**Hand-over after the visit to the panel builders**

They build starters for three-phase motors of about 0.75 kW and want a thermal overload relay that fits straight onto our 45 mm contactor. It must drop out the contactor when the motor is overloaded, and sooner if a phase fails.

**Needs**
- Setting 1.8 to 2.5 A, sealable. Class 10 to IEC 60947-4-1; 690 V, 6 kV impulse.
- One opening and one closing auxiliary contact, 6 A continuous. A trip indication, a stop and a test control, and hand or automatic reset.
- The contactor's coil and auxiliary connections brought forward, so that there are nine screw connections, each for two bare wires of 0.5 to 2.5 mm².
- Cabinet air from -15 to +55 °C. At most 2 W lost per pole at 2.5 A. Finger-safe (IP20).
- 45 mm wide, labels apart. In service at most 76 mm high over the controls, and 85 mm from the wire side to the pin tips. At most 160 g, since it hangs on the contactor.

**Fits**
- The contactor's five clamps lie 48.7 mm above the mounting plane, at 0, 8.7, 17.4, 26.1 and 36.8 mm from the left one. The first three take 1.8 mm round pins, the others 1.6 mm. Each needs 8 mm of bare pin.
- Two slots, 28 mm apart, take 3 mm wide hooks.
- Our rail adapter grips a rib 25.2 mm long and 2.2 mm square on the lower front edge.

**Business**
- 200,000 a year, at a works cost of no more than 7 euros.
- We are a usual low-voltage switchgear firm: own moulding, press shop and assembly, with suppliers for die casting, springs, circuit boards, turned parts, rubber, plating, sintered parts, printed film and wire forms.

The designer's answer:

**What 1.8 to 2.5 A means in heat and travel**

Directions: controls on top, wires in front, pins behind. Heat goes with the square of the current, so the dial must cover (2.5/1.8)² = 1.9 to 1 in sensor travel. I aim the trip at 1.125 times the setting.

The sensor is a bimetal strip, 34 mm free and 0.9 mm thick. Its tip moves 19.5e-6 × 34²/0.9 = 0.025 mm a kelvin. I estimate a rise of 73 K at 2.5 A, still to be tested. The trip then falls at 73 × 0.025 × 1.125² = 2.3 mm for the top setting and 1.2 mm for the lowest.

A cabinet at 55 °C adds 35 × 0.025 = 0.9 mm, and calibration may take another 0.9 mm. The slides therefore need 4.1 mm and get 4.5 mm.

**Choices that shape the relay**

| Question | Taken | Alternative | Why it loses |
|---|---|---|---|
| Heating the strip | Wound heater in series | Current through the strip alone | 5 mΩ × 2.5² = 0.03 W, far too little |
| Place of the switch | Above the poles | Beside them | Three poles at 10.8 mm pitch leave a 10.5 mm bay; the upper terminal row alone takes 42.7 mm |
| Phase loss | Two slides and a differential lever | One push bar | With a cold phase, the hot strips would still need their full travel |
| Opening the contact | Over-centre toggle | Strips move the contact | The contact would creep open and arc |
| Closing the case | Moulded snaps | Screws | More pieces and more work against 7 euros |

**Three strips, one verdict**

The strips hang side by side, each in its own bay. Each heater is 1.2 mm nichrome wire, about 0.27 m long: 1.1 × 0.27/1.13 = 0.26 Ω, or 1.6 W at 2.5 A. A glass sleeve parts it from the strip.

The push slide follows the strip that bends most, the follower slide the one that bends least. A lever joins them, with pins 9.2 mm apart and a nose 4.6 mm beyond the push pin. In a balanced overload it travels without turning. If one strip stays cold it turns, and its nose moves 1 + 4.6/9.2 = 1.5 times as far as the push slide, so the relay trips early.

The slides touch live strips of all three phases beside heaters reckoned at 165 °C. They are therefore PPS-GF40, gated at the end so that the fibres lie along them.

**Setting, room temperature and scatter**

The differential lever pushes an unheated bimetal strip on the release lever. This compensator moves about 0.023 mm a kelvin, the same way as the main strips, so warm air shifts both together.

The dial's cam throws 0.6 mm either way and rocks a link, which carries the release lever's hinge. At the strips this gives 1.2 × 6/17 × 2.67 = 1.1 mm, the span needed between 1.8 and 2.5 A.

An eccentric hinge pin in the link shifts the trip by 0.35 × 2.67 = 0.9 mm either way. It is turned through a hole in the rear wall with the relay closed. One final adjustment thus replaces tight tolerances on a dozen pieces, which serves the cost.

**The snap**

The toggle spring is stretched 4.6 mm at 2.1 N/mm, about 10 N. While the relay waits to trip, the release lever's nose presses it sideways, which takes up the play. At an estimated 2.9 N the pull crosses the toggle plate's groove, and the plate throws a driver 3.1 mm. The driver opens one contact leaf, lets the other close and moves the indicator. At the compensator's tip the load is 2.9 × 16.8/28 = 1.7 N; the push slide bears 1.5 times that, 2.6 N.

A cone on the reset button brings the driver back to 1.7 mm, past the toggle's centre at 2.2. The toggle finishes the stroke only when the strips have cooled. Pressed and turned, the button stays down for automatic reset.

**Nine connections in 45 mm**

Four terminals stand in the lower row and five in the upper. One stamping serves seven places; the two fixed contacts share its tapped plate. A drawn collar gives the M3 screw 2.1 mm of thread, four turns. The clamp opens 3.7 mm. The wire channel beside each screw is 2.3 mm wide, which is all that the 8.7 mm pitch allows.

The 6 kV impulse calls for 5.5 mm in air. The power pins keep more than 6 mm at their cranks, and the two pass-through wires 5.6 mm. That leaves these wires 0.1 mm for bending tolerance, too little: the auxiliary wire's crank must move away from the straight coil wire, or a wall must part them. Forks on the housing take the contactor's clamping forces off the poles.

**Pieces and processes at 200,000 a year**

| Pieces | Material | Process | What it asks |
|---|---|---|---|
| Main and switch housing | PA6-GF30 V0 | Injection moulding, side cores | Even walls, 0.55° draft |
| Covers, buttons, dial, test slide | PA6 V0 | Injection moulding | Windows or slides at the snaps |
| Flap; marking plate | PC; ABS V0 | Injection moulding | Polished tool for the flap |
| Driver, differential lever | PBT-GF30 V0 | Injection moulding | Running play |
| Slides | PPS-GF40 | Injection moulding | End gate |
| Strips, compensator | Bimetal | Stamping | Burr-free tips |
| Brackets | Stainless 430 | Stamping | A neck that can be twisted |
| Link; release lever, toggle support | DC01; stainless 304 | Stamping | Link and lever holes drilled after bending |
| Toggle plate, leaves | Phosphor bronze | Stamping | Leaves overbent for contact force |
| Terminals, fixed contacts | Brass, nickel-plated | Stamping, tapped in the die | Drawn collar |
| Clamp plates | DC01, zinc-plated | Stamping | Coined onto the screw's neck |
| Pins, pass-through wires, heaters | Copper, brass, nichrome | Wire bending | Room for the bend radii |
| Contact tips | Silver-nickel | Pressed and sintered | Flat back |
| Calibration eccentric | Stainless 304 | Heading, turning | Spigot inside the journal's outline |

Springs are coiled, sleeves wound and labels die-cut. Bought: M3×6 screws necked for a captive clamp plate, a 1.5×12 pin and 1 mm copper rivets.

**Order of assembly**

1. Join each strip to its bracket, pin, sleeve, heater and terminal.
2. Press the poles and the auxiliary conductor into the main housing; set the cold tips to a gauge.
3. Turn it over; lay in both slides and the lever, and snap on the slide cover.
4. Build levers, toggle, contacts, driver and dial into the switch housing, and clip it in.
5. Add clamps, terminal cover, buttons, face cover, flap and marking plate.
6. Calibrate under current, test and label.

**Check against the brief**

| Target | Verdict |
|---|---|
| 45 mm wide | Met: 45.0; the labels add 0.2 |
| 76 mm high in service | Met: 69; about 85 with the flap open |
| 85 mm long | Met: 75.7 |
| 160 g | To be weighed: budget 140 g, estimate about 103 g |
| Fit on contactor and adapter | Met: pins, hooks and rib as given; shortest bare pin 9 mm |
| 2 W a pole | Met by calculation: 1.7 W with strip and bracket |
| -15 to +55 °C | Not shown: travel of -0.9 to 4.1 lies within -1 to 4.5 mm if the estimated 73 K holds; rise and accuracy to be tested |
| Setting range, class 10, phase loss | To be tested, once the heater's temperature at 7.2 × 2.5 = 18 A (0.26 × 18² = 84 W) is worked out against the sleeve's 550 °C |
| Sealable setting | Met: a staple rises through the flap and takes a seal wire of up to 0.7 mm above it |
| 690 V, 6 kV, IP20 | Not met yet: along the slides the strips are only 10.8 - 0.9 = 9.9 mm apart, and PPS needs 10 mm of creepage at 690 V and pollution degree 3, so the slides need notches between the strips. Other creepage isn't shown yet; impulse and IP20 to be tested |
| Nine connections, two 2.5 mm² wires each | Solid wire (1.8 mm) fits; stranded to be tested |
| 6 A contacts | To be tested |
| Controls and indication | Met: stop, reset with a hold-down, test slide that also indicates |
| 7 euros | Not costed, which must be done before tools are ordered; served by the shared terminal die, repeated poles, snaps and single calibration |

Weak spots still open:
- In automatic reset the opening contact parts by only about 1 mm. If it can't break its load there, the reset cone must be slimmer; its radius may shrink by less than 0.5 mm, or the toggle won't return.
- Each strip's cold tip must be set by twisting its bracket; the tolerance for this is still to be fixed.
- With dial and calibration both at their far ends, the nose shifts by (0.21 + 0.35) × 1.6 = 0.9 mm and loses its 0.77 mm of preload when cold. Either the nose must reach further, or calibration may use only 0.27 mm of the eccentric's 0.35.
- The whole travel budget rests on the estimated 73 K. Above about 85 K the slides need more than 4.5 mm.

design.py (build123d, millimetres) builds the pieces and their assembly, and ends with product, the parts list, where each made piece names the folder of its shop programs. Its other words: bodies: what moves as one, the first standing still; joins: how the copies of a body hold; joints: a tree, each at 0 in the pose drawn; after: joints that move first; holds_by: the pair that keeps a setting, or hand, or load; stops: copies that meet at the end of a range; loops: pins that close a linkage; followers: pushed along until they touch; springs: their two ends; order: each copy with the way it comes from, and how far; show: about six seconds of the product at work; along: threaded on before the wire is fixed; flexes: a piece that bends as the hinge; pushed: stays until it is moved on; bends: pressed aside as the other moves; part_of: the larger machine; in_place: wound, tied or threaded where it sits; limbs: a latch, tab or flap that bends as part of its piece; yearly: how many are made in a year; spec: the ratings, loads, sizes and flows of such a product; turn: leaves its place by turning; tools: tool points with their payload. Part 1 of 2:

FILE: design.py
"""Three-pole bimetal overload relay, 1.8 to 2.5 A, 690 V, for mounting on a contactor."""
from math import asin, atan2, cos, degrees, dist, radians, sin, tan

from build123d import *


DRAFT, WALL, RIB, PLAY, GRIP, BARB = 0.55, 1.2, 1.0, 0.2, 0.06, 0.6
TOOTH = 0.15  # barbs on what is pressed into plastic
SIDES = (-1, 1)

# Outline
WIDTH, DEPTH = 45, 50
HALF, INNER = WIDTH / 2, 21.4
STEP_Z, SEAM_Z, RIM_Z, TOP_Z = 41.5, 45, 61.5, 65
BAND_Y, TIER_Y, BACK_Y = -1.2, 13.5, 61
CORNER_LINE_Y = 16.5
SEAM_Y, LAP_Y, LAP_Z = 31, (33.5, 41), 57.5  # two lapping walls would not fill beside the end cells, so the housings part behind them
BAND_Z, SCOOP_Y, SCOOP_Z = 27.6, 1, (16, 21)
FOOT_X, FOOT_RELIEF_X, FOOT_SIZE = 12.6, 7.5, 2.2
STRIP_X, STRIP_Y, STRIP_Z = (20.3, 21.8), 55.7, (15, 20.6)
EAR_Y, EAR_Z, SPUR_Z = 60.5, (54, 57, 59.2), (51.5, 54.8)
HOOK_X, HOOK_W, HOOK_Y, HOOK_Z = 14, 3, (56.5, 59.5), (1.2, 4.8, 6.6, 9.3)
LABEL_SIZE, LABEL_R, LABEL_T, LABEL_Y, LABEL_Z = (32, 50), 2, 0.1, 33, (26.5, 28)

# Snap windows
LOW_WINDOW_X, LOW_WINDOW_W, LOW_WINDOW_Z = 18.2, 4, (5.2, 6.7)
LOW_WINDOW_Y = ((0, 1.5), (DEPTH - 1.4, DEPTH))
TOP_WINDOW_X, TOP_WINDOW_W, TOP_WINDOW_Y, TOP_WINDOW_Z = 19.9, 2.4, (TIER_Y, TIER_Y + 1.6), (55.4, 57)
CLIP_Y, CLIP_W, LEDGE, CRUSH_Y = (19.5, 45), 2.4, 0.8, (20, 38)  # the housings clip together inside
CATCH_Y, CATCH_W, CATCH_Z = 58.8, 1.6, (62.3, 63.8)
CATCH_X = (20.3, 20.7, 21.5)  # barb, inner and outer face; the side wall, free for 20 mm, springs outward
PORT_X, PORT_Z = ((-HALF, -20.2), (3.3, 5.7)), (53, 54.6)
LID_HOOK_X, LID_HOOK_Y, LID_HOOK_Z, LID_SLOT_W = (-10.75, 1.55), 6.5, 35.5, 2.1

# Screw terminals: M3, for two wires of 0.5 to 2.5 mm2 (IEC 60947-1)
LOAD_PITCH, AUX_PITCH = 12.3, 8.7
LOAD_X = [-17 + k * LOAD_PITCH for k in range(3)] + [17.5]
AUX_X = [k * AUX_PITCH for k in range(-2, 3)]
LOAD_Y, LOAD_Z, LOAD_ENTRY_Z = 9.3, 28.5, (29.3, 34.7)
AUX_Y, AUX_Z, AUX_ENTRY_Z = 24.5, 46, (46.8, 51.3)
CELL_W, FUNNEL_D, SEAT_H = 7.9, 6.8, 3
THROAT_D = 6.45  # 6.2 at its foot, for a PZ2 driver of 6 mm
WELL_D, WELL_Z = 5.6, STEP_Z - 0.9  # closed floors under the upper screws
TERMINAL_T, TERMINAL_W, TERMINAL_Y, TERMINAL_H = 1, 6.2, (-5.2, 5.2), 8
ANVIL_SIZE, LEG_W, LEG_H, KEEPER_W = (7.5, 6), 5, 3.5, 2  # a barbed leg holds the front, a keeper stands on the rear
SCREW_D, SCREW_PITCH, SCREW_L, SCREW_HEAD, COLLAR_H = 3, 0.5, 6, (6.8, 2.4), 1.1  # four turns bear 1.2 N m
CLAMP_T, CLAMP_W, CLAMP_L, CLAMP_HOLE, CLAMP_LIP, CLAMP_LIFT = 1, 7.3, 6.4, 2.8, 30, 3.7  # fully open, two turns stay in the thread
CLAMP_PIERCED, CLAMP_RING = 3.1, (3.6, 4.6, 0.2)  # a coined ring closes the pierced hole on the screw's neck

# Poles
BAY_X = ((-INNER, -11.6), (-10.6, -0.8), (0.2, 9.9), (10.9, INNER))
FORE_X = ((-INNER, -13.1), (-12.1, BAY_X[1][1]), *BAY_X[2:])  # the bays under the load terminals
BAY_Y, BAY_Z, DECK_Y, DECK_Z = (15.8, DEPTH - WALL), 3.6, 41, LOAD_Z + SEAT_H
POLE_PITCH, POLE_Y, ROOT_Z = 10.8, 33.5, 36
POLE_X = [-17.4 + k * POLE_PITCH for k in range(3)]
BIMETAL_T, BIMETAL_W, BIMETAL_L, LAP = 0.9, 8, 34, 4.5  # TB20110: the tip moves 0.025 mm a kelvin, and 2.5 A warm it by 73 K
BRACKET_T, BRACKET_L, TANG_Y, TANG_L = 1, 15, (8.7, 14), 9
SETTING_TAB, SETTING_NECK = 3, (2, 3.5)
SLEEVE_T, SLEEVE_Z = 0.4, (-25.5, -1)
HEATER_D, HEATER_TURNS, HEATER_PITCH, HEATER_TOP = 1.2, 10, 2.4, -2.5  # 0.26 ohm, 1.6 W at 2.5 A
PIN_D, WIRE_D, PIN_Z, PIN_END, COIL_PIN_END = 1.8, 1.6, 48.7, 72, 73.5
EXIT_Z, RISER_Y, WIRE_X = 39, 53.5, 19.4
FORK_Y, FORK_Z = (56.3, 59), (46.6, 50.8)
SHROUD_Y, SHROUD_Z, SHROUD_PAD_Y = (54.7, 60.5, 64.5), (46.6, 51.8), (52, 59)

# Differential
SLIDE_T, SLIDE_Z, FINGER_W = 1, 2.4, 1.4
APRON_X, APRON_Z = (-21.25, -20.3), (8, 36)  # aprons lap the seams beside L1, for 10 mm to the outside
COLD_TRAVEL, TRIP_TRAVEL, SLIDE_TRAVEL = -1, 2.35, 4.5
PUSH_Y, FOLLOWER_Y = (38, 41.8), (25, 29)
DIFF_X, DIFF_PUSH_Y, DIFF_FOLLOWER_Y, PEG_D = 14.4, 39.6, 30.4, 1.5  # ratio 1.5

# Release and setting
DIAL_X, DIAL_Y, DIAL_D, DIAL_SWING = 16, 36.3, 9, 90
DIAL_AMPS = [k / 10 for k in range(18, 26)]
CAM_R, CAM_THROW, CAM_Z, DIAL_SPRING_Z = 2.8, 0.6, 51, (54.2, 60)  # calibrated to trip after 1.2 to 2.35 mm of strip travel
PIVOT_D, PIVOT_X, LINK_Z, LEVER_Z, LUG_T = 1.5, 14.2, 38.5, 32.5, 1.8
PIVOT_HOLE, LINK_PIN_Y, LINK_PIN_L = 1.6, 29.3, 12
JOURNAL_D, JOURNAL_L, JOURNAL_HOLE, JOURNAL_SLOT = 2.3, 8.2, 2.4, (0.5, 0.7)
ECCENTRIC, SPIGOT_L, SPIGOT_SEAT, PILOT_D, ACCESS_D = 0.35, 7.8, 1.5, 1.45, 3.2  # calibration shifts the trip by 0.9 mm either way
LINK_HOLES = ((0, PIVOT_HOLE), (LEVER_Z + ECCENTRIC - LINK_Z, PIVOT_D - 0.02))
LINK_T, LINK_W, LINK_WEB, LINK_CAM_Z, LINK_SPRING_Z, LINK_PEG = 0.8, 7.6, -2.25, 55.5, 50, (1.8, 0.45)
LEVER_T, LEVER_W, LEVER_WEB, NECK_W, EAR_R = 0.8, 7.8, 2.05, 4, 2.1
NOSE_W, NOSE_Z, NOSE_X = 3.4, 49.3, -0.3
COMPENSATOR_T, COMPENSATOR_W, COMPENSATOR_Z = 0.6, (4.5, 7.5), (-28.7, 3)

# Toggle and contacts
FLOOR_Z, CHAMBER_Y = STEP_Z + WALL, (30.9, 50.5)
TOGGLE_X, TOGGLE_Y, TOGGLE_Z, TOGGLE_LEAN = 12.2, 44.2, 51.5, 15
TOGGLE_T, TOGGLE_W, TOGGLE_WINDOW, TOGGLE_EYE, HOOK_EYE_D = 0.3, 7.8, 6.9, 8.2, 1
SUPPORT_T, SUPPORT_W, SUPPORT_X = 0.6, 5.8, (-3, 1.5)
DRIVER_Y, DRIVER_Z, DRIVER_END, DRIVER_NOTCH = (46.6, 50.4), 58.6, 18.9, (0.5, 1.6)
THROW, FREE_THROW = 3.1, 0.3  # NC opens at 0.55, NO shuts at 1.25, the toggle's centre is at 2.2
LEAF_T, LEAF_W, LEAF_L, LEAF_FOOT, LEAF_X, LEAF_Z = 0.15, 4, 20.3, 3, 3.3, 52
RIVET_D, RIVET_HOLE, RIVET_X, RIVET_HEAD = 1, 1.1, (-1.5, 1.5), (1.75, 0.6)  # the leaves are riveted cold and keep their temper
NC_PRELOAD, NO_PRELOAD = 11, 14  # degrees, for 0.21 and 0.19 N on the tips
TIP_D, TIP_H, TIP_Y, CONTACT_GAP, TAIL_W = 3, 0.6, 46.3, 1.25, 2.2
BARRIER_X, SHIELD_X, REST_X = 7.5, (17.6, 18.5), (-3.65, 3.4)

# Controls
STOP_X, RESET_X, BUTTON_Y, BUTTON_D = -17.6, -6, 38.7, 6.1
STOP_TOP, RESET_TOP, STROKE = 69, 66.5, 2.5
STEM_D, STEM_Z, POST_D, BUTTON_SPRING_L = 4.3, 55.5, 2.5, 5.8
CONE_D, CONE_Z = 7.2, 0.1  # the cone takes the driver back to 1.7: 0.5 past the toggle's centre, with NC 1 mm open
WEDGE_X, WEDGE_Y = (-0.8, 0.7, 1.6), (4, 5.4)  # from the NC leaf, which bows 0.3 toward the wedge: heel, toe and back
LUG_R, LUG_Z, BAYONET = 4.7, 1.4, ((1.8, 10, 2.3), (10, 1.8, 0.3))  # lugs of the reset button and their notches
BORE_TOPS = ((STOP_X, STOP_TOP - 1.5), (RESET_X, RESET_TOP - 2.5))
RECESS_X, RECESS_Y, RECESS_Z = 9.5, (29.8, 52.5), 62.5
HINGE_Y, HINGE_Z, HINGE_D, HINGE_FLATS, CHEEK_X = 51.3, 63.4, 1.5, 1.1, 21.3
SOCKET_X, SOCKET_D, SOCKET_MOUTH = RECESS_X - WALL, HINGE_D + 0.1, 0.9  # the core pin passes through the cheek
TAB_Y, TAB_Z, FLAP_T = (40.3, 49.6), 68, 1.1
LATCH_Y, LATCH_T, LATCH_H, LATCH_GAP = 38, 1.1, 2.2, 0.8  # a sprung finger, rooted here, keeps the flap shut
NIB_Y, NIB_Z = (30.3, 31.5), (0.9, 1.3)  # its 56 degree back holds about 4 N
LATCH_WINDOW = ((RECESS_X - WALL, RECESS_X), (NIB_Y[0] - PLAY, NIB_Y[1] + PLAY), (RIM_Z, RECESS_Z + NIB_Z[1]))
EYE_X, EYE_Y, EYE_Z, EYE_D = (20, 21.1), 32.5, 63.8, 1.2  # a staple rises through the flap and takes a seal's wire
TEST_X, TEST_Y, TEST_SIZE, TEST_PEG_Y, TEST_FOOT = 16.9, 47.4, (2.6, 2.2), 1, 1.5
PLATE_AT, PLATE_SIZE, PRY_X = (-9.8, 56.2), (20, 6, 1.2), 2.2
NOTCH_X, SLOT_X, SLOT_Y, SLIT_Y = (4.5, 8.3), (9.6, 11.8), (54.5, 59), 40.7

# Places that follow from the sizes
TERMINALS = [(x, LOAD_Y, LOAD_Z) for x in LOAD_X] + [(x, AUX_Y, AUX_Z) for x in AUX_X]
CEILING_Z, SKIRT_Y = TOP_Z - WALL, TIER_Y + WALL + PLAY / 2
LEAF_Y = AUX_Y + TERMINAL_Y[1]
NC_LEAF_X, NO_LEAF_X = AUX_X[0] + LEAF_X + LEAF_T, AUX_X[3] - LEAF_X - LEAF_T
NC_FIXED_X, NO_FIXED_X = NC_LEAF_X + 2 * TIP_H, NO_LEAF_X - 2 * TIP_H - CONTACT_GAP
TAIL_X = (NC_FIXED_X + 2 * TERMINAL_T + TAIL_W / 2, NO_FIXED_X - 2 * TERMINAL_T - TAIL_W / 2)
TRIP_STOP_X, HOME_STOP_X = RESET_X + STEM_D / 2 + 0.05, BARRIER_X - WALL / 2 + 0.15
NOTCH_Z = DRIVER_Z + WALL - PLAY / 2
DRIVER_NOTCH_X = TOGGLE_X + (NOTCH_Z - TOGGLE_Z) * tan(radians(TOGGLE_LEAN))
CLIP_X = [BAY_X[k][1] - LEDGE - PLAY / 2 for k in (0, 2)]
PIN_X = [x + (PIN_D - BIMETAL_T) / 2 for x in POLE_X]
CATCH_WINDOW_X, CATCH_ROOM_X = (CATCH_X[0] - 0.05, HALF), (CATCH_X[1] - 0.05, CATCH_X[2] + 0.37)
LOWER_HOOK, HOOK_REACH = (TOGGLE_X, TOGGLE_Y, FLOOR_Z - 0.42), TOGGLE_EYE - 0.23
UPPER_HOOK = (TOGGLE_X + HOOK_REACH * sin(radians(TOGGLE_LEAN)), TOGGLE_Y, TOGGLE_Z + HOOK_REACH * cos(radians(TOGGLE_LEAN)))
LINK_SPRING_X = (BARRIER_X + WALL / 2 - 0.05, PIVOT_X + LINK_WEB)


def about(middle, size):
    return middle - size / 2, middle + size / 2


def tapered(outline, x, y, z, draft, mode):
    """Extrudes the outline about (x, y) from z[0] to z[1], narrowing by the draft."""
    with BuildPart() as feature:
        extrude(outline.sketch, abs(z[1] - z[0]), taper=draft)
    add(Location((x, y, z[0]), (0 if z[1] > z[0] else 180, 0, 0)) * feature.part, mode=mode)


def pad(x, y, z, draft=DRAFT, mode=Mode.ADD):
    """A block over the spans x, y and z."""
    with BuildSketch() as outline:
        Rectangle(abs(x[1] - x[0]), abs(y[1] - y[0]))
    tapered(outline, sum(x) / 2, sum(y) / 2, z, draft, mode)


def pocket(x, y, z, draft=DRAFT):
    pad(x, y, z, draft, Mode.SUBTRACT)


def boss(x, y, d, z, draft=DRAFT, mode=Mode.ADD):
    with BuildSketch() as outline:
        Circle(d / 2)
    tapered(outline, x, y, z, draft, mode)


def bore(x, y, d, z, draft=DRAFT):
    boss(x, y, d, z, draft, Mode.SUBTRACT)


def cross_hole(at, way, d, depth):
    with Locations(Plane(at, z_dir=way)):
        Cylinder(d / 2, depth, align=(Align.CENTER, Align.CENTER, Align.MIN), mode=Mode.SUBTRACT)


def prism(axis, span, corners, radius=0, mode=Mode.ADD):
    """An outline in the two other coordinates, extruded over a span of the axis."""
    plane, way = {"x": (Plane.YZ, Axis.X), "y": (Plane.XZ, Axis.Y), "z": (Plane.XY, Axis.Z)}[axis]
    with BuildSketch(Plane(way.direction * min(span), plane.x_dir, plane.z_dir)) as outline:
        Polygon(*corners, align=None)
        if radius:
            fillet(outline.vertices(), radius)
    extrude(outline.sketch, max(span) - min(span), dir=way.direction, mode=mode)


def bend(centre, start, end, width, t, radius):
    """A quarter bend in sheet about centre, from the direction start to the direction end."""
    with BuildSketch(Plane(centre, start, Vector(start).cross(Vector(end)))) as ring:
        Circle(radius + t)
        Circle(radius, mode=Mode.SUBTRACT)
        Rectangle(2 * (radius + t), 2 * (radius + t), align=Align.MIN, mode=Mode.INTERSECT)
    extrude(ring.sketch, width / 2, both=True)


def teeth(axis, span, edges, at):
    """A barb on each of two opposite edges."""
    for edge, side in zip(edges, SIDES):
        prism(axis, span, [(edge, at - 0.7), (edge + side * TOOTH, at + 0.3), (edge, at + 0.5)][::side])


def terminal_cell(x, y, z, front, sill, top, well):
    """A cell whose seats grip the terminal's leg and upright against the screw's torque, with room under it for the screw."""
    leg, back = (y + edge for edge in TERMINAL_Y)
    pocket(about(x, CELL_W), (front, back + PLAY), (top, z + SEAT_H))
    for start, floor in ((front + PLAY, sill), (y - CLAMP_L / 2, z)):
        pocket(about(x, CELL_W - 0.3), (start, y + CLAMP_L / 2 + PLAY), (z + SEAT_H, floor), 0)
    pocket(about(x, TERMINAL_W - GRIP), (y, back), (z + SEAT_H, z), 0)
    for thick, deep in ((2 * TERMINAL_T, TERMINAL_T), (TERMINAL_T, LEG_H + 0.1)):
        pocket(about(x, LEG_W - GRIP), (leg, leg + thick), (sill, z - deep), 0)
    bore(x, y, SCREW_D + TERMINAL_T + 2 * PLAY, (z, well))


def make_main_housing():
    back, cell_z = DEPTH - WALL, LOAD_Z - WALL
    with BuildPart() as housing:
        prism("x", (-HALF, HALF), [
            (0, 0), (DEPTH, 0), (DEPTH, EAR_Z[0]), (STRIP_Y, EAR_Z[1]), (EAR_Y, EAR_Z[2]), (EAR_Y, RIM_Z), (SEAM_Y, RIM_Z),
            (SEAM_Y, SEAM_Z), (TIER_Y, SEAM_Z), (TIER_Y, STEP_Z), (BAND_Y, STEP_Z), (BAND_Y, BAND_Z), (0, BAND_Z)])
        fillet(housing.edges().filter_by(Axis.Z).filter_by_position(Axis.Y, BAND_Y, 0), 0.5)
        # Guide strips for the contactor; the switch housing drops in between the side walls
        prism("x", about(0, 2 * STRIP_X[1]), [(DEPTH, STRIP_Z[0]), (DEPTH + 2, STRIP_Z[0] + 0.3), (STRIP_Y, STRIP_Z[1]), (STRIP_Y, RIM_Z), (DEPTH, RIM_Z)])
        prism("x", (-STRIP_X[1], -STRIP_X[0]), [(DEPTH, SPUR_Z[0]), (EAR_Y, SPUR_Z[0]), (EAR_Y, SPUR_Z[1]), (DEPTH, SPUR_Z[1])], 0.5)
        prism("z", (0, STEP_Z), [(-STRIP_X[0], DEPTH), (STRIP_X[0], DEPTH), (STRIP_X[0] + PLAY, BACK_Y), (-STRIP_X[0] - PLAY, BACK_Y)], mode=Mode.SUBTRACT)
        pocket(about(0, 2 * (INNER + PLAY)), (0, back), (RIM_Z, STEP_Z))
        pocket(about(0, 2 * STRIP_X[0] + PLAY), (0, BACK_Y), (RIM_Z, STEP_Z))
        # Three pole bays and one for the compensator
        pocket((-INNER, INNER), (WALL + 0.1, back), (0, BAY_Z))
        for spans in zip(FORE_X, BAY_X):
            fore, bay = ((max(left, -INNER + 0.1), min(right, INNER - 0.1)) for left, right in spans)
            with BuildPart(mode=Mode.SUBTRACT):
                pad((bay[0], fore[1]), (0, back - 0.1), (BAY_Z, DECK_Z))
                pad(fore, (0, BAY_Y[0] - RIB), (BAY_Z, DECK_Z))
                pad(bay, (BAY_Y[0], back - 0.1), (BAY_Z, DECK_Z))
                prism("x", (-HALF, HALF), [
                    (WALL + 0.2, BAY_Z), (WALL + 0.35, SCOOP_Z[0]), (WALL + SCOOP_Y, SCOOP_Z[1]), (WALL + SCOOP_Y + 0.1, cell_z),
                    (BAY_Y[0], cell_z), (BAY_Y[0] + 0.2, DECK_Z), (DEPTH, DECK_Z), (DEPTH, BAY_Z)], mode=Mode.INTERSECT)
                pad(bay, BAY_Y, (STEP_Z, DECK_Z))
                pocket((-HALF, BAY_X[2][1]), (DECK_Y, DEPTH), (DECK_Z, DECK_Z + WALL), 0)
        pocket((AUX_X[0], AUX_X[4]), about(AUX_Y, WELL_D + 2 * PLAY), (STEP_Z, WELL_Z - PLAY), 0)
        for x, pin in zip(POLE_X, PIN_X):  # a deep seat grips each bracket, and a slot its pin
            seat = x - (BIMETAL_T + BRACKET_T) / 2
            pad(about(seat, BRACKET_T + 2 * WALL), (DECK_Y, back), (DECK_Z + WALL, DECK_Z + SEAT_H), 0)
            pad(about(seat, BRACKET_T + 2 * WALL), (DECK_Y, back), (DECK_Z, DECK_Z + SEAT_H - TANG_L))
            pocket(about(seat, BRACKET_T - GRIP), [POLE_Y + y for y in TANG_Y], (DECK_Z + SEAT_H - TANG_L, DECK_Z + SEAT_H), 0)
            pocket(about(pin, PIN_D), (back - 1, DEPTH + 1), (STEP_Z, EXIT_Z - PIN_D / 2))
            pocket((x - 2.3, x + 3.4), (LOAD_Y + TERMINAL_Y[1] - PLAY, BAY_Y[0] + 1), (STEP_Z, DECK_Z))
        pocket(about(WIRE_X, WIRE_D + PLAY), (back - 1, DEPTH), (STEP_Z, EXIT_Z - WIRE_D / 2), 0)
        pocket(about(WIRE_X, WIRE_D + 2 * PLAY), (TIER_Y, BAY_Y[0] + 1), (STEP_Z, DECK_Z))
        pad((BAY_X[3][0] - RIB / 2, PIVOT_X + RIB), (LINK_PIN_Y - WALL, LINK_PIN_Y - PLAY), (DECK_Z, LINK_Z + RIB))  # keeps the link pin in
        cross_hole((PIVOT_X, DEPTH, LEVER_Z + ECCENTRIC), (0, -1, 0), ACCESS_D, 2 * WALL)  # the closed relay is calibrated through this hole
        for x in CLIP_X:  # ledges for the clips of the switch housing
            pad((x + PLAY / 2, x + LEDGE + PLAY), about(CLIP_Y[0], CLIP_W + RIB), (DECK_Z, DECK_Z + 2 * WALL), 0)
            pocket((x - WALL - BARB, x + PLAY / 2), about(CLIP_Y[1], CLIP_W + PLAY), (DECK_Z, DECK_Z + WALL), 0)
        pad((-INNER, INNER), (LOAD_Y + TERMINAL_Y[0] - RIB, LOAD_Y - 2.4), (cell_z, LOAD_Z - LEG_H))  # bar for the terminals' legs
        for x in LID_HOOK_X:
            pocket(about(x, LID_SLOT_W), (0.2, LID_HOOK_Y), (STEP_Z, LID_HOOK_Z))
            pocket(about(x, LID_SLOT_W), (LID_HOOK_Y + WALL, TIER_Y - PLAY), (STEP_Z, LID_HOOK_Z + WALL))
            pocket(about(x, LID_SLOT_W), (2 * WALL, TIER_Y - PLAY), (LOAD_Z - LEG_H, LID_HOOK_Z))
        # Load terminals and the scooped front
        prism("x", (-INNER, INNER), [(0, SCOOP_Z[0]), (SCOOP_Y, SCOOP_Z[1]), (SCOOP_Y, BAND_Z), (0, BAND_Z)], mode=Mode.SUBTRACT)
        for x in LOAD_X:
            terminal_cell(x, LOAD_Y, LOAD_Z, 0.2, LOAD_ENTRY_Z[0], STEP_Z, cell_z)
            pocket(about(x, CELL_W), (BAND_Y, WALL), LOAD_ENTRY_Z, 0)
        for x in LOAD_X[:3]:
            pocket(about(x, CELL_W), (BAND_Y, SCOOP_Y), (BAND_Z, LOAD_ENTRY_Z[0]), 0)
        # Foot rib for the stand-alone adapter
        pad((-FOOT_X, FOOT_X), (-FOOT_SIZE, 0), (0, FOOT_SIZE), 0)
        chamfer(housing.edges().group_by(Axis.Y)[0].sort_by(Axis.Z)[-1], 0.5)
        pocket((-FOOT_RELIEF_X, FOOT_RELIEF_X), (-FOOT_SIZE, 0), (0, 0.6), 0)
        for side in SIDES:  # contactor hooks, snap windows, catches for the face cover
            with BuildPart():
                root, tip = about(side * HOOK_X, HOOK_W), about(side * HOOK_X, HOOK_W - 0.3)
                prism("x", root, [(DEPTH, HOOK_Z[1]), (HOOK_Y[0], HOOK_Z[1]), (HOOK_Y[0] + 0.1, HOOK_Z[0] + 0.5), (HOOK_Y[0] + 0.6, HOOK_Z[0]),
                                  (HOOK_Y[1] - 0.4, HOOK_Z[0]), (HOOK_Y[1], HOOK_Z[1]), (HOOK_Y[1], HOOK_Z[2]), (DEPTH, HOOK_Z[3])])
                prism("z", (0, HOOK_Z[3]), [(root[0], DEPTH), (root[1], DEPTH), (tip[1], HOOK_Y[1]), (tip[0], HOOK_Y[1])], mode=Mode.INTERSECT)
            for y in LOW_WINDOW_Y:
                pocket(about(side * LOW_WINDOW_X, LOW_WINDOW_W), y, LOW_WINDOW_Z, 0)
            barb, inner, outer = CATCH_X
            prism("y", about(CATCH_Y, CATCH_W - PLAY), [(side * x, z) for x, z in (
                (outer, RIM_Z), (inner, RIM_Z), (inner, CATCH_Z[0]), (barb, CATCH_Z[0]),
                (barb, CATCH_Z[0] + 0.4), (inner + 0.1, CATCH_Z[1] - 0.1), (outer, CATCH_Z[1] - 0.1))])
        # Shroud of the coil pin
        low, high = SHROUD_Z
        with BuildPart():
            pad((2 * WIRE_X - HALF, HALF), SHROUD_Y[::2], (low, high))
            prism("x", (0, HALF), [(SHROUD_Y[0], low), (SHROUD_Y[1], low), (SHROUD_Y[2], PIN_Z - 1.6), (SHROUD_Y[2], PIN_Z + 1.6),
                                   (SHROUD_Y[1], high), (SHROUD_Y[0], high)], mode=Mode.INTERSECT)
            pocket(about(WIRE_X, WIRE_D + PLAY), (DEPTH, PIN_END), (high, PIN_Z - WIRE_D / 2))
        pad((STRIP_X[0] + PLAY, HALF), SHROUD_PAD_Y, (low, high), 0)
        pad(STRIP_X, (STRIP_Y, SHROUD_PAD_Y[1]), (low, low - WALL), 0)
        pocket((STRIP_X[1], HALF), (SHROUD_Y[0], SHROUD_PAD_Y[1]), about(PIN_Z, RIB), 0)
    return housing.part


def make_switch_housing():
    body, tail, back = INNER - 0.1, STRIP_X[0] - PLAY, CHAMBER_Y[1] + WALL
    guide_top = DRIVER_Z + WALL + PLAY
    with BuildPart() as housing:
        prism("x", (-tail, tail), [(TIER_Y, STEP_Z), (back - PLAY, STEP_Z), (back, RIM_Z - 1.5), (EAR_Y, RIM_Z - WALL), (EAR_Y, RIM_Z), (TIER_Y, RIM_Z)])
        pad((-body, body), (TIER_Y, DEPTH - WALL - 0.3), (STEP_Z, RIM_Z), 0)
        pad((-HALF, HALF), (TIER_Y, SEAM_Y - 0.1), (SEAM_Z + 0.1, RIM_Z), 0)
        fillet(housing.edges().filter_by(Axis.Z).group_by(Axis.Y)[0].group_by(Axis.Z)[-1], 0.5)
        for x, y, z in ((body - 0.8, CHAMBER_Y[0], FLOOR_Z), (WIDTH, LAP_Y[0], LAP_Z), (WIDTH, LAP_Y[1], FLOOR_Z)):
            pocket((-x, x), (y, CHAMBER_Y[1] + 0.1), (RIM_Z, z))
        for x in AUX_X:
            terminal_cell(x, AUX_Y, AUX_Z, TIER_Y + WALL, AUX_ENTRY_Z[0], RIM_Z, STEP_Z)
            boss(x, AUX_Y, WELL_D, (STEP_Z, WELL_Z))
            pocket(about(x, CELL_W), TOP_WINDOW_Y, AUX_ENTRY_Z, 0)
        with BuildPart(mode=Mode.SUBTRACT):  # cored round the screw wells and the bar for the terminals' legs
            pad(about(0, 2 * (body - RIB)), (TIER_Y + WALL, CHAMBER_Y[0] - WALL), (STEP_Z, AUX_Z - WALL))
            for x in AUX_X:
                bore(x, AUX_Y, 6.6, (AUX_Z - WALL, STEP_Z))
            pocket((-HALF, HALF), (AUX_Y + TERMINAL_Y[0] - WALL, AUX_Y - 2.4), (AUX_Z - WALL, STEP_Z))
        for x in PORT_X:
            pocket(x, TOP_WINDOW_Y, PORT_Z, 0)
        for side in SIDES:
            pocket(about(side * TOP_WINDOW_X, TOP_WINDOW_W), TOP_WINDOW_Y, TOP_WINDOW_Z, 0)
            pocket(about(side * HALF, PLAY), about(CORNER_LINE_Y, 0.3), (SEAM_Z, RIM_Z), 0)
            for y in CRUSH_Y:  # crush ribs take up the side play
                prism("y", about(y, RIB), [(side * body, STEP_Z), (side * (body + TOOTH), FLOOR_Z), (side * body, FLOOR_Z + 0.5)])
        # Underneath: clips, an apron beside L1, and keepers on the load terminals and the pins
        for x in CLIP_X:
            for y in CLIP_Y:
                with BuildPart():
                    prism("y", about(y, CLIP_W), [(x - WALL, STEP_Z), (x, STEP_Z), (x, DECK_Z), (x + BARB, DECK_Z),
                                                  (x + BARB, DECK_Z - 0.4), (x, DECK_Z - 1.6), (x - 0.9, DECK_Z - 1.6)])
                    pad((-HALF, HALF), about(y, CLIP_W), (STEP_Z, LOAD_Z), mode=Mode.INTERSECT)
        pad(APRON_X, (BAY_Y[0] + RIB, LAP_Y[1]), (STEP_Z, APRON_Z[1]))
        for x in LOAD_X:
            pad(about(x, KEEPER_W), (TIER_Y, LOAD_Y + TERMINAL_Y[1]), (STEP_Z, LOAD_Z + TERMINAL_H))
        for x in PIN_X:
            pad(about(x, PIN_D - PLAY), (DEPTH - WALL, DEPTH), (STEP_Z, EXIT_Z + PIN_D / 2))
        # Forks keep the forces of the contactor's clamps off the brackets
        for x, d in zip(AUX_X, (PIN_D, PIN_D, PIN_D, WIRE_D)):
            (near, far), (low, high), roof = FORK_Y, FORK_Z, PIN_Z + d / 2
            with BuildPart():
                prism("x", (-HALF, HALF), [(back - 0.5, roof), (near, roof), (near + 0.1, low), (far - 0.1, low), (far, high), (back - 0.5, high + RIB)])
                pad(about(x, d + 2 * WALL), (DEPTH, BACK_Y), (high + RIB, low), mode=Mode.INTERSECT)
                pocket(about(x, d + 2 * PLAY), (DEPTH, BACK_Y), (low, roof), 5)
        # Ways for the leaves, the contact tails and the coil wire
        wall = LEAF_Y - 0.5, CHAMBER_Y[0] + 1
        for x in (AUX_X[0] + 0.4, AUX_X[3] - 0.4):
            pocket(about(x, 7), wall, (RIM_Z, AUX_Z + SEAT_H))
        for x in TAIL_X:
            pocket(about(x, TAIL_W + 0.6), wall, (RIM_Z, AUX_Z))
            pad(about(x, TAIL_W + 2 * WALL), about(TIP_Y - 4, 1.5), (FLOOR_Z, AUX_Z + TERMINAL_T))
            pocket(about(x, TAIL_W), about(TIP_Y - 4, 2), (AUX_Z, AUX_Z + TERMINAL_T), 0)
        pocket(about(WIRE_X, WIRE_D + 0.5), wall, (RIM_Z, PIN_Z - WIRE_D / 2))
        pocket((WIRE_X - WIRE_D / 2 - 0.25, HALF), (DEPTH, PIN_END), (RIM_Z, PIN_Z - WIRE_D / 2))
        # Barriers, which guide and stop the driver
        for x, front in (((TRIP_STOP_X - 1.1, TRIP_STOP_X + 0.15), 43), (about(BARRIER_X, WALL), 33)):
            pad(x, (front, back - 0.5), (FLOOR_Z, guide_top))
            pocket((x[0] - 1, x[1] + 1), (DRIVER_Y[0] - PLAY / 2, CHAMBER_Y[1] + 0.1), (guide_top, DRIVER_Z), 0)
        with BuildPart():  # a rest bears the driver's arm under the reset cone, and its rib parts NC from NO
            pad(REST_X, about(BUTTON_Y, 1.6), (FLOOR_Z, DRIVER_Z))
            pad((REST_X[0], REST_X[0] + WALL), (CHAMBER_Y[0] - 0.5, BUTTON_Y), (FLOOR_Z, STEM_Z))
            pocket(about(TAIL_X[1], TAIL_W + 2 * PLAY), CHAMBER_Y, (DRIVER_Z, AUX_Z))
            bore(RESET_X, BUTTON_Y, CONE_D - 0.5, (DRIVER_Z, DRIVER_Z - 1.5), 35)
        for y, z in (((CHAMBER_Y[0], DEPTH - 2), EXIT_Z - 3), (about(TOGGLE_Y, LEVER_W), PIN_Z + 3)):  # shields along the pass-through wires
            pad(SHIELD_X, y, (FLOOR_Z, z))
        # Posts for the buttons and the dial
        for x, top in BORE_TOPS:
            boss(x, BUTTON_Y, POST_D + 0.25, (FLOOR_Z, top - BUTTON_SPRING_L))
            pad(about(x, WALL), about(BUTTON_Y, STEM_D + 0.5), (FLOOR_Z, STEM_Z - STROKE))
        pad(about(DIAL_X, WALL), (CHAMBER_Y[0], DIAL_Y + CAM_R), (FLOOR_Z, CAM_Z - PLAY))
        pad(about(DIAL_X, 4.6), about(DIAL_Y, WALL), (FLOOR_Z, CAM_Z - PLAY))
        boss(DIAL_X, DIAL_Y, POST_D + 0.25, (FLOOR_Z, DIAL_SPRING_Z[0]))
        pad(about(DIAL_X, RIB), (CHAMBER_Y[0] - 0.5, DIAL_Y - CAM_R - CAM_THROW - 0.15), (CAM_Z - PLAY, RIM_Z - RIB - PLAY))
        # Cradle of the link spring, seat of the toggle support, lugs of the link
        pad((BARRIER_X, BARRIER_X + 2.2), about(DIAL_Y, 5.4), (FLOOR_Z, LINK_SPRING_Z + 1))
        pocket((LINK_SPRING_X[0], PIVOT_X - 4), about(DIAL_Y, 3.2), (LINK_SPRING_Z + 1, LINK_SPRING_Z - 1.5), 0)
        pad((BARRIER_X, TOGGLE_X + SUPPORT_X[1] + WALL), about(TOGGLE_Y, SUPPORT_W + 2 * WALL), (FLOOR_Z, FLOOR_Z + SEAT_H))
        pocket([TOGGLE_X + x for x in SUPPORT_X], about(TOGGLE_Y, SUPPORT_W - GRIP), (FLOOR_Z, FLOOR_Z + SEAT_H), 0)
        pocket((TOGGLE_X + 1, SHIELD_X[0]), about(TOGGLE_Y, NECK_W + 0.6), (FLOOR_Z + SEAT_H, STEP_Z))
        pocket((TOGGLE_X - 1.8, PIVOT_X), about(TOGGLE_Y, 1.6), (FLOOR_Z, STEP_Z), 0)
        pocket(about(PIVOT_X + LINK_WEB, 3), about(DIAL_Y, LINK_W - 2), (FLOOR_Z, STEP_Z), 0)
        for side in SIDES:
            pad(about(PIVOT_X, 4.2), about(DIAL_Y + side * (LINK_W + LUG_T + PLAY) / 2, LUG_T), (STEP_Z, LINK_Z - 2))
        cross_hole((PIVOT_X, LINK_PIN_Y, LINK_Z), (0, 1, 0), PIVOT_HOLE, LINK_PIN_L)  # blind in the rear lug
    return housing.part


def make_slide_cover():
    (_, front), (back, _) = LOW_WINDOW_Y
    with BuildPart() as cover:
        pad(about(0, 2 * INNER - PLAY), (front, back), (0, WALL), 0)
        for bays, y in ((FORE_X, (front, BAY_Y[0])), (BAY_X, (BAY_Y[0] - RIB, back))):  # ribs under the partitions carry the slides
            for (_, left), (right, _) in zip(bays, bays[1:]):
                pad((left, right), y, (WALL, BAY_Z), 0)
        pad((FORE_X[0][1], BAY_X[0][1]), (BAY_Y[0] - RIB, BAY_Y[0]), (WALL, BAY_Z), 0)
        pocket((-HALF, HALF), (FOLLOWER_Y[0] - 2 * PLAY, PUSH_Y[1] + 2 * PLAY), (BAY_Z, SLIDE_Z), 14)
        pad(APRON_X, (front + 2, back - 2), (WALL, APRON_Z[0]))
        for side in SIDES:
            for edge, out in ((front, -1), (back, 1)):
                prism("x", about(side * LOW_WINDOW_X, LOW_WINDOW_W - 2 * PLAY), [(edge + out * y, z) for y, z in (
                    (-0.8, WALL), (0, WALL), (0, LOW_WINDOW_Z[0]), (BARB, LOW_WINDOW_Z[0]), (BARB, LOW_WINDOW_Z[0] + 0.3),
                    (0, LOW_WINDOW_Z[1] - 0.1), (-0.7, LOW_WINDOW_Z[1] - 0.1))])
    return cover.part


def funnels(row, y, terminal, rim, top):
    """Screwdriver funnels, which reach into the cells and stop the screws before they leave their threads."""
    for x in row:
        boss(x, y, CELL_W - PLAY, (rim, terminal + TERMINAL_H), 0.75)
        bore(x, y, FUNNEL_D, (top, rim), 4.5)
        bore(x, y, THROAT_D, (top, terminal + TERMINAL_H))


def make_terminal_cover():
    back = TIER_Y - 0.1
    with BuildPart() as cover:
        prism("x", (-HALF, HALF), [(BAND_Y, STEP_Z), (back, STEP_Z), (back, SEAM_Z), (BAND_Y, SEAM_Z - 1)])
        pad((-HALF, HALF), (BAND_Y, back), (STEP_Z, SEAM_Z + 1), 1, Mode.INTERSECT)
        fillet(cover.edges().filter_by_position(Axis.Z, STEP_Z + 0.5, TOP_Z).filter_by_position(Axis.Y, BAND_Y, back - 1), 0.6)
        with BuildPart(mode=Mode.SUBTRACT):
            prism("x", about(0, WIDTH - 2 * WALL), [(0, STEP_Z), (back - WALL, STEP_Z), (back - WALL, SEAM_Z - WALL - 0.1), (0, SEAM_Z - WALL - 1)])
            for x in LOAD_X:
                bore(x, LOAD_Y, FUNNEL_D + 2, (STEP_Z, SEAM_Z), 0)
            for x in LID_HOOK_X:
                pocket(about(x, LID_SLOT_W - 0.3), (0, back), (STEP_Z, SEAM_Z), 0)
        funnels(LOAD_X, LOAD_Y, LOAD_Z, STEP_Z, SEAM_Z)
        face = LID_HOOK_Y - 0.1
        for x in LID_HOOK_X:  # a tongue behind the front wall keeps each hook under its ledge
            pad(about(x, LID_SLOT_W - 0.3), (0.3, 0.3 + WALL), (STEP_Z, STEP_Z - SEAT_H))
            with BuildPart():
                prism("x", about(x, LID_SLOT_W), [(face - 1.1, STEP_Z), (face, STEP_Z), (face, LID_HOOK_Z), (face + BARB, LID_HOOK_Z),
                                                  (face + BARB, LID_HOOK_Z - 0.3), (face, LID_HOOK_Z - 1.5), (face - 0.9, LID_HOOK_Z - 1.5)])
                pad(about(x, LID_SLOT_W - 0.3), (0, back), (STEP_Z, LOAD_Z), mode=Mode.INTERSECT)
    return cover.part


def face_cover_room():
    """The hollow under the face cover, round its funnels, guides and recesses."""
    with BuildPart() as room:
        prism("x", about(0, WIDTH - 2 * WALL), [(SKIRT_Y, RIM_Z), (BACK_Y - WALL, RIM_Z), (BACK_Y - WALL, CEILING_Z), (AUX_Y, CEILING_Z), (SKIRT_Y, CEILING_Z - 1)])
        for x, y in [(x, AUX_Y) for x in AUX_X] + [(STOP_X, BUTTON_Y), (RESET_X, BUTTON_Y)]:
            bore(x, y, FUNNEL_D + 2 * WALL + PLAY, (TOP_Z, RIM_Z), 1.5)
        pocket((RECESS_X - WALL, HALF), (AUX_Y + 3, RECESS_Y[1] + WALL), (RIM_Z, TOP_Z), 0)
        pocket((SOCKET_X - RIB, RECESS_X), (HINGE_Y - 1.8, RECESS_Y[1] + WALL), (RIM_Z, TOP_Z), 0)
        pocket((-STRIP_X[0] - 0.05, RECESS_X), (PLATE_AT[1] - PLATE_SIZE[1] / 2 - WALL, BACK_Y), (CEILING_Z - RIB, TOP_Z), 0)
        for side in SIDES:
            pocket((side * (CATCH_X[0] - RIB), side * HALF), (CATCH_Y - CATCH_W, BACK_Y), (RIM_Z, TOP_Z), 0)
    return room.part


def make_face_cover():
    with BuildPart() as cover:
        with BuildSketch(Plane.YZ):
            with BuildLine():
                Polyline((TIER_Y, TOP_Z - 1.1), (TIER_Y, RIM_Z), (BACK_Y, RIM_Z), (BACK_Y, TOP_Z), (RECESS_Y[0], TOP_Z))
                TangentArc((RECESS_Y[0], TOP_Z), (TIER_Y, TOP_Z - 1.1), tangent=(-1, 0))
            make_face()
        extrude(amount=HALF, both=True)
        pad((-HALF, HALF), (TIER_Y, BACK_Y), (RIM_Z, TOP_Z + 1), 1, Mode.INTERSECT)
        fillet([e for e in cover.edges() if e.center().Z > RIM_Z + 0.5 and abs(e.center().Y - RECESS_Y[0]) > 1], 0.6)
        add(face_cover_room(), mode=Mode.SUBTRACT)
        funnels(AUX_X, AUX_Y, AUX_Z, RIM_Z, TOP_Z)
        for x, high in zip(AUX_X, (TERMINAL_H, TERMINAL_T, TERMINAL_T, TERMINAL_H, TERMINAL_H)):  # keepers on the terminals
            pad(about(x, KEEPER_W), (AUX_Y + (SCREW_HEAD[0] + PLAY) / 2, LEAF_Y), (CEILING_Z, AUX_Z + high))
        for x in (STOP_X, RESET_X):
            bore(x, BUTTON_Y, BUTTON_D + 0.3, (TOP_Z, RIM_Z))
            pocket((x - BUTTON_D / 2 - 0.9, x), about(BUTTON_Y, 1.4), (TOP_Z, RIM_Z))
        # Bayonet: deep notches for hand reset, shallow detents for automatic reset
        bore(RESET_X, BUTTON_Y, CONE_D + 0.3, (RIM_Z, RIM_Z + BAYONET[0][2]), 0)
        for wide, long, deep in BAYONET:
            pocket(about(RESET_X, wide), about(BUTTON_Y, long), (RIM_Z, RIM_Z + deep), 0)
        # Recess for the flap, with the dial's index mark and the test slot
        pocket((RECESS_X, HALF), RECESS_Y, (RECESS_Z, TOP_Z), 0)
        prism("x", (CHEEK_X, HALF - 0.1), [(TAB_Y[1] + PLAY, RECESS_Z), (RECESS_Y[1], RECESS_Z), (RECESS_Y[1], TOP_Z), (HINGE_Y - 0.6, TOP_Z)])
        cross_hole((SOCKET_X, HINGE_Y, HINGE_Z), (1, 0, 0), SOCKET_D, HALF)
        pocket((CHEEK_X, HALF), about(HINGE_Y, SOCKET_MOUTH), (HINGE_Z, TOP_Z), 0)
        pocket(*LATCH_WINDOW, 0)
        pad(EYE_X, about(EYE_Y, 2 * EYE_D), (RECESS_Z, TOP_Z), 0)
        cross_hole((EYE_X[0], EYE_Y, EYE_Z), (1, 0, 0), EYE_D, WALL)
        bore(DIAL_X, DIAL_Y, DIAL_D + 0.3, (RECESS_Z, RIM_Z), 0)
        pocket(about(DIAL_X, 0.5), (DIAL_Y + 5, DIAL_Y + 6.5), (RECESS_Z, RECESS_Z - 0.25), 0)
        pocket(about(TEST_X - THROW / 2, TEST_SIZE[0] + THROW + 2 * PLAY), about(TEST_Y, TEST_SIZE[1] + 2 * PLAY), (RIM_Z, RECESS_Z), 0)
        # Marking plate recess with its pry gap, notch, slot and side slit
        pocket(about(PLATE_AT[0], PLATE_SIZE[0] - GRIP), about(PLATE_AT[1], PLATE_SIZE[1] - GRIP), (TOP_Z, TOP_Z - PLATE_SIZE[2]), 0)
        pocket((PLATE_AT[0], PRY_X), about(PLATE_AT[1], PLATE_SIZE[1] - GRIP), (TOP_Z, TOP_Z - PLATE_SIZE[2] / 3), 0)
        pocket(NOTCH_X, (SLOT_Y[0] + 1, BACK_Y), (TOP_Z, TOP_Z - 0.7), 0)
        pocket(SLOT_X, SLOT_Y, (TOP_Z, CEILING_Z), 0)
        pocket((-HALF, -HALF + 0.5), about(SLIT_Y, 1), (RECESS_Z, TOP_Z), 0)
        pad(about(WIRE_X, WIRE_D), (STRIP_Y - 1.7, STRIP_Y - PLAY), (CEILING_Z, PIN_Z + WIRE_D / 2 + PLAY))  # keeps the coil pin in its shroud
        for x in (TRIP_STOP_X - 0.5, BARRIER_X):  # ribs that keep the driver down
            pad(about(x, RIB), DRIVER_Y, (CEILING_Z, DRIVER_Z + WALL + PLAY))
        for side in SIDES:
            pocket([side * x for x in CATCH_WINDOW_X], about(CATCH_Y, CATCH_W), CATCH_Z, 0)
            pocket([side * x for x in CATCH_ROOM_X], about(CATCH_Y, CATCH_W), (RIM_Z, CATCH_Z[0]), 0)
            low, high = TOP_WINDOW_Z
            with BuildPart():
                prism("x", about(side * TOP_WINDOW_X, TOP_WINDOW_W), [
                    (SKIRT_Y + 1.1, CEILING_Z - 0.5), (SKIRT_Y, CEILING_Z - 0.5), (SKIRT_Y, high), (SKIRT_Y - 0.8, high),
                    (SKIRT_Y - 0.8, high - 0.3), (SKIRT_Y, low + 0.1), (SKIRT_Y + 0.8, low + 0.1)])
                pad(about(side * TOP_WINDOW_X, TOP_WINDOW_W - PLAY), (0, AUX_Y), (CEILING_Z, AUX_Z), mode=Mode.INTERSECT)
    return cover.part


def make_flap():
    """About its hinge."""
    left, low, front = RECESS_X + 0.1, RECESS_Z - HINGE_Z, RECESS_Y[0] + PLAY - HINGE_Y
    tab, finger = [y - HINGE_Y for y in TAB_Y], left + LATCH_T
    with BuildPart() as flap:
        pad((HALF - WALL, HALF), tab, (low + FLAP_T, TAB_Z - HINGE_Z))
        fillet(flap.edges().filter_by(Axis.X).group_by(Axis.Z)[-1], 0.6)
        pad((left, HALF), (front, tab[1]), (low, low + FLAP_T), 0)
        pad((left, CHEEK_X - 0.1), (tab[1], 0), (low, low + FLAP_T), 0)
        pad((left, finger), (front, tab[1] - RIB), (low, low + LATCH_H), 0)
        pocket((finger, finger + LATCH_GAP), (front, LATCH_Y - HINGE_Y), (low, low + FLAP_T), 0)
        prism("y", [y - HINGE_Y for y in NIB_Y], [(left, low), (left, low + NIB_Z[1]), (left - BARB, low + NIB_Z[0])])
        pocket((EYE_X[0] - PLAY, EYE_X[1] + PLAY), about(EYE_Y - HINGE_Y, 2 * (EYE_D + PLAY)), (low, low + FLAP_T), 0)
        # Knuckle and pivots: one in a blind hole, one in the sprung cheek, which its flats pass only with the flap open
        for d, flats, out in ((-2 * low, WIDTH, 0), (HINGE_D, HINGE_FLATS, WALL - 0.1)):
            with BuildSketch(Plane.YZ.offset(left - out)):
                Circle(d / 2)
                Rectangle(WIDTH, flats, mode=Mode.INTERSECT)
            extrude(amount=CHEEK_X - 0.1 - left + 2 * out)
    return flap.part


def make_marking_plate():
    with BuildPart() as plate:
        Box(*PLATE_SIZE, align=(Align.CENTER, Align.CENTER, Align.MAX))
        for y in SIDES:  # crush ribs
            teeth("z", (-PLATE_SIZE[2], -PLATE_SIZE[2] / 3), about(0, PLATE_SIZE[0]), 2 * y)
    return plate.part


def make_label():
    with BuildPart() as label:
        with BuildSketch():
            RectangleRounded(*LABEL_SIZE, LABEL_R)
        extrude(amount=LABEL_T)
    return label.part


def button(top, bore_top, waist):
    """Head, waist and hollow stem; z = 0 at the underside of the face cover."""
    with BuildPart() as body:
        with BuildSketch(Plane.XZ) as half:
            Polygon((0, STEM_Z - RIM_Z), (STEM_D / 2 - 0.05, STEM_Z - RIM_Z), (STEM_D / 2, DRIVER_Z + WALL - RIM_Z), *waist,
                    (BUTTON_D / 2 - 0.08, top - RIM_Z), (0, top - RIM_Z), align=None)
            fillet(half.vertices().group_by(Axis.Y)[-1].sort_by(Axis.X)[-1], 0.6)
        revolve()
        bore(0, 0, POST_D + 0.25, (STEM_Z - RIM_Z, bore_top - RIM_Z))
    return body.part


def make_stop_button():
    (heel, toe, back), edge = (NC_LEAF_X - STOP_X + x for x in WEDGE_X), LEAF_Z + LEAF_W / 2 - RIM_Z
    with BuildPart() as stop:
        add(button(STOP_TOP, BORE_TOPS[0][1], [(BUTTON_D / 2, -PLAY), (BUTTON_D / 2, RIB)]))
        pad((-BUTTON_D / 2 - 0.6, back), (-(BUTTON_D + 1) / 2, WEDGE_Y[1] + 0.1), (0, -WALL), 0)  # shoulder
        pad((-BUTTON_D / 2 - 0.6, -2), about(0, 1.1), (0, STROKE + 0.5), 0)  # key
        with BuildPart():  # wedge that lifts the NC leaf
            prism("y", (0, BUTTON_D), [(toe, edge - 0.3), (back - PLAY, edge - 0.3), (back, -WALL), (heel - 0.1, -WALL), (heel, edge + STROKE)])
            pad((0, BUTTON_D), WEDGE_Y, (-WALL, 2 * edge), mode=Mode.INTERSECT)
        bore(0, 0, POST_D + 0.25, (STEM_Z - RIM_Z, BORE_TOPS[0][1] - RIM_Z))
    return stop.part


def make_reset_button():
    with BuildPart() as reset:
        add(button(RESET_TOP, BORE_TOPS[1][1], [(CONE_D / 2, CONE_Z), (CONE_D / 2, BAYONET[0][2]), (BUTTON_D / 2, BAYONET[0][2])]))
        for side in SIDES:  # bayonet lugs
            pad(about(0, 1.5), (side * 2.5, side * LUG_R), (LUG_Z, BAYONET[0][2]), 0)
        with BuildSketch(Plane.XY.offset(RESET_TOP - RIM_Z)):  # cross slot
            Rectangle(1.1, BUTTON_D)
            Rectangle(BUTTON_D - 1.6, 1.1)
        extrude(amount=-1.3, mode=Mode.SUBTRACT)
    return reset.part


def make_dial():
    top, low, high = RECESS_Z - RIM_Z - 0.1, DIAL_AMPS[0] ** 2, DIAL_AMPS[-1] ** 2
    ticks = [90 + degrees(asin(2 * (amps ** 2 - low) / (high - low) - 1)) for amps in DIAL_AMPS]  # heat goes with the square, the eccentric with the sine
    with BuildPart() as dial:
        boss(0, 0, DIAL_D, (0, top), 0)
        boss(0, 0, DIAL_D + WALL, (0, -RIB), 0)
        boss(0, -CAM_THROW, 2 * CAM_R + 0.1, (-RIB, CAM_Z - RIM_Z))  # eccentric
        pad(about(0, DIAL_D), (0.45, 0.45 + WALL), (-RIB, -2.5), 0)  # stop bar
        bore(0, 0, POST_D + 0.25, (CAM_Z - RIM_Z, DIAL_SPRING_Z[1] - RIM_Z))
        with BuildSketch(Plane.XY.offset(top)):
            Rectangle(1, 4.4)
        extrude(amount=-0.9, mode=Mode.SUBTRACT)
        with BuildSketch(Plane.XY.offset(top)):  # a tick for each 0.1 A
            with Locations([Rot(Z=angle) * Pos(DIAL_D / 2 - 0.8, 0) for angle in ticks]):
                Rectangle(1.1, 0.4)
        extrude(amount=-0.25, mode=Mode.SUBTRACT)
    return dial.part


def make_test_slide():
    top = RECESS_Z - 0.1 - DRIVER_Z - WALL
    with BuildPart() as slide:
        pad(about(0, TEST_SIZE[0]), about(0, TEST_SIZE[1]), (0, top), 0)
        pad(about(0, TEST_SIZE[0]), (0, TEST_PEG_Y + PEG_D), (0, TEST_FOOT), 0)
        boss(0, TEST_PEG_Y, PEG_D - PLAY / 2, (0, -WALL), 0)  # the cover keeps this peg in the driver
        pocket(about(0, 0.8), about(0, TEST_SIZE[1]), (top, top - 0.6), 0)
    return slide.part

def make_driver():
    """Carries the toggle's throw to the contact leaves; the reset cone pushes its arm, which runs between the barriers"""
    left, arm, front = NC_LEAF_X + FREE_THROW, TRIP_STOP_X + THROW, BUTTON_Y - WALL
    fingers, middle, (waist, mouth) = (DRIVER_Y[1] - 1.6, DRIVER_Y[1] - PLAY), LEAF_Z - DRIVER_Z, DRIVER_NOTCH
    with BuildPart() as driver:
        pad((left, DRIVER_END), DRIVER_Y, (0, WALL), 0)
        prism("y", (front, DRIVER_Y[0]), [(arm, PLAY), (arm + PLAY, 0), (HOME_STOP_X, 0), (HOME_STOP_X, WALL), (arm, WALL)])
        # Fingers lift the leaves; a ramp on the NO finger opens its leaf as the driver goes in
        pad((left, left + 1.5), fingers, (0, middle - 1))
        pad((NO_LEAF_X - 2.4, NO_LEAF_X + 0.05), fingers, (0, middle - 3.5))
        prism("y", DRIVER_Y, [(NO_LEAF_X + 0.1, middle - 0.3), (NO_LEAF_X + 0.1, middle - 3.5), (NO_LEAF_X - 1.5, middle - 3.5)], mode=Mode.SUBTRACT)
        flank = [(mouth / 2, 0), (waist / 2, WALL - PLAY), (waist / 2, WALL)]
        prism("y", (DRIVER_Y[0], TOGGLE_Y + TOGGLE_W / 2 + 0.3),
              [(DRIVER_NOTCH_X + side * x, z) for side in SIDES for x, z in flank[::side]], mode=Mode.SUBTRACT)
        bore(TEST_X, TEST_Y + TEST_PEG_Y, PEG_D, (0, WALL), 0)
    return driver.part


def comb(spine, reach, side, pin_y, slot):
    """A slide with a finger on that side of each strip; the toggle spring holds it there through the differential lever"""
    end = INNER - 0.1
    with BuildPart() as slide:
        pad((POLE_X[0] - BIMETAL_T / 2 - FINGER_W, end - SLIDE_TRAVEL), spine, (0, SLIDE_T), 0)
        pad((DIFF_X - 2.4, end - SLIDE_TRAVEL), (sum(spine) / 2, pin_y - side * 3), (0, SLIDE_T), 0)
        for x in POLE_X:
            pad(about(x + side * (BIMETAL_T + FINGER_W) / 2, FINGER_W), (sum(spine) / 2, reach), (0, SLIDE_T), 0)
        fillet(slide.edges().filter_by(Axis.Z), 0.3)
        with BuildSketch():
            with Locations((DIFF_X, pin_y + slot / 2)):
                SlotCenterToCenter(slot, PEG_D + 0.1, 90) if slot else Circle((PEG_D + 0.1) / 2)
        extrude(amount=SLIDE_T, mode=Mode.SUBTRACT)
    return slide.part


def make_push_slide():
    return comb(PUSH_Y, FOLLOWER_Y[1] + PLAY, 1, DIFF_PUSH_Y, 0)


def make_follower_slide():
    return comb(FOLLOWER_Y, PUSH_Y[0] - PLAY, -1, DIFF_FOLLOWER_Y - PLAY, 0.9)


def make_differential_lever():
    """About its pin in the push slide; it lies under both slides"""
    tail, nose = DIFF_FOLLOWER_Y - DIFF_PUSH_Y, TOGGLE_Y - DIFF_PUSH_Y
    with BuildPart() as lever:
        with BuildSketch():
            with Locations((0, (tail + nose) / 2)):
                SlotCenterToCenter(nose - tail, 3, 90)
        extrude(amount=-RIB)
        for y in (0, tail):
            boss(0, y, PEG_D, (0, SLIDE_T + 0.4), 0)
        boss(0, nose, 2 * (PIVOT_X + LEVER_WEB - COMPENSATOR_T - DIFF_X), (0, 2.8), 0)
        fillet(lever.edges().sort_by(Axis.Z)[-1], 0.5)
    return lever.part


def make_bimetal():
    """About its root; the high-expansion layer faces -x"""
    with BuildPart() as strip:
        pad(about(0, BIMETAL_T), about(0, BIMETAL_W), (-BIMETAL_L, LAP), 0)
        fillet(strip.edges().filter_by(Axis.X), 0.5)
    return strip.part
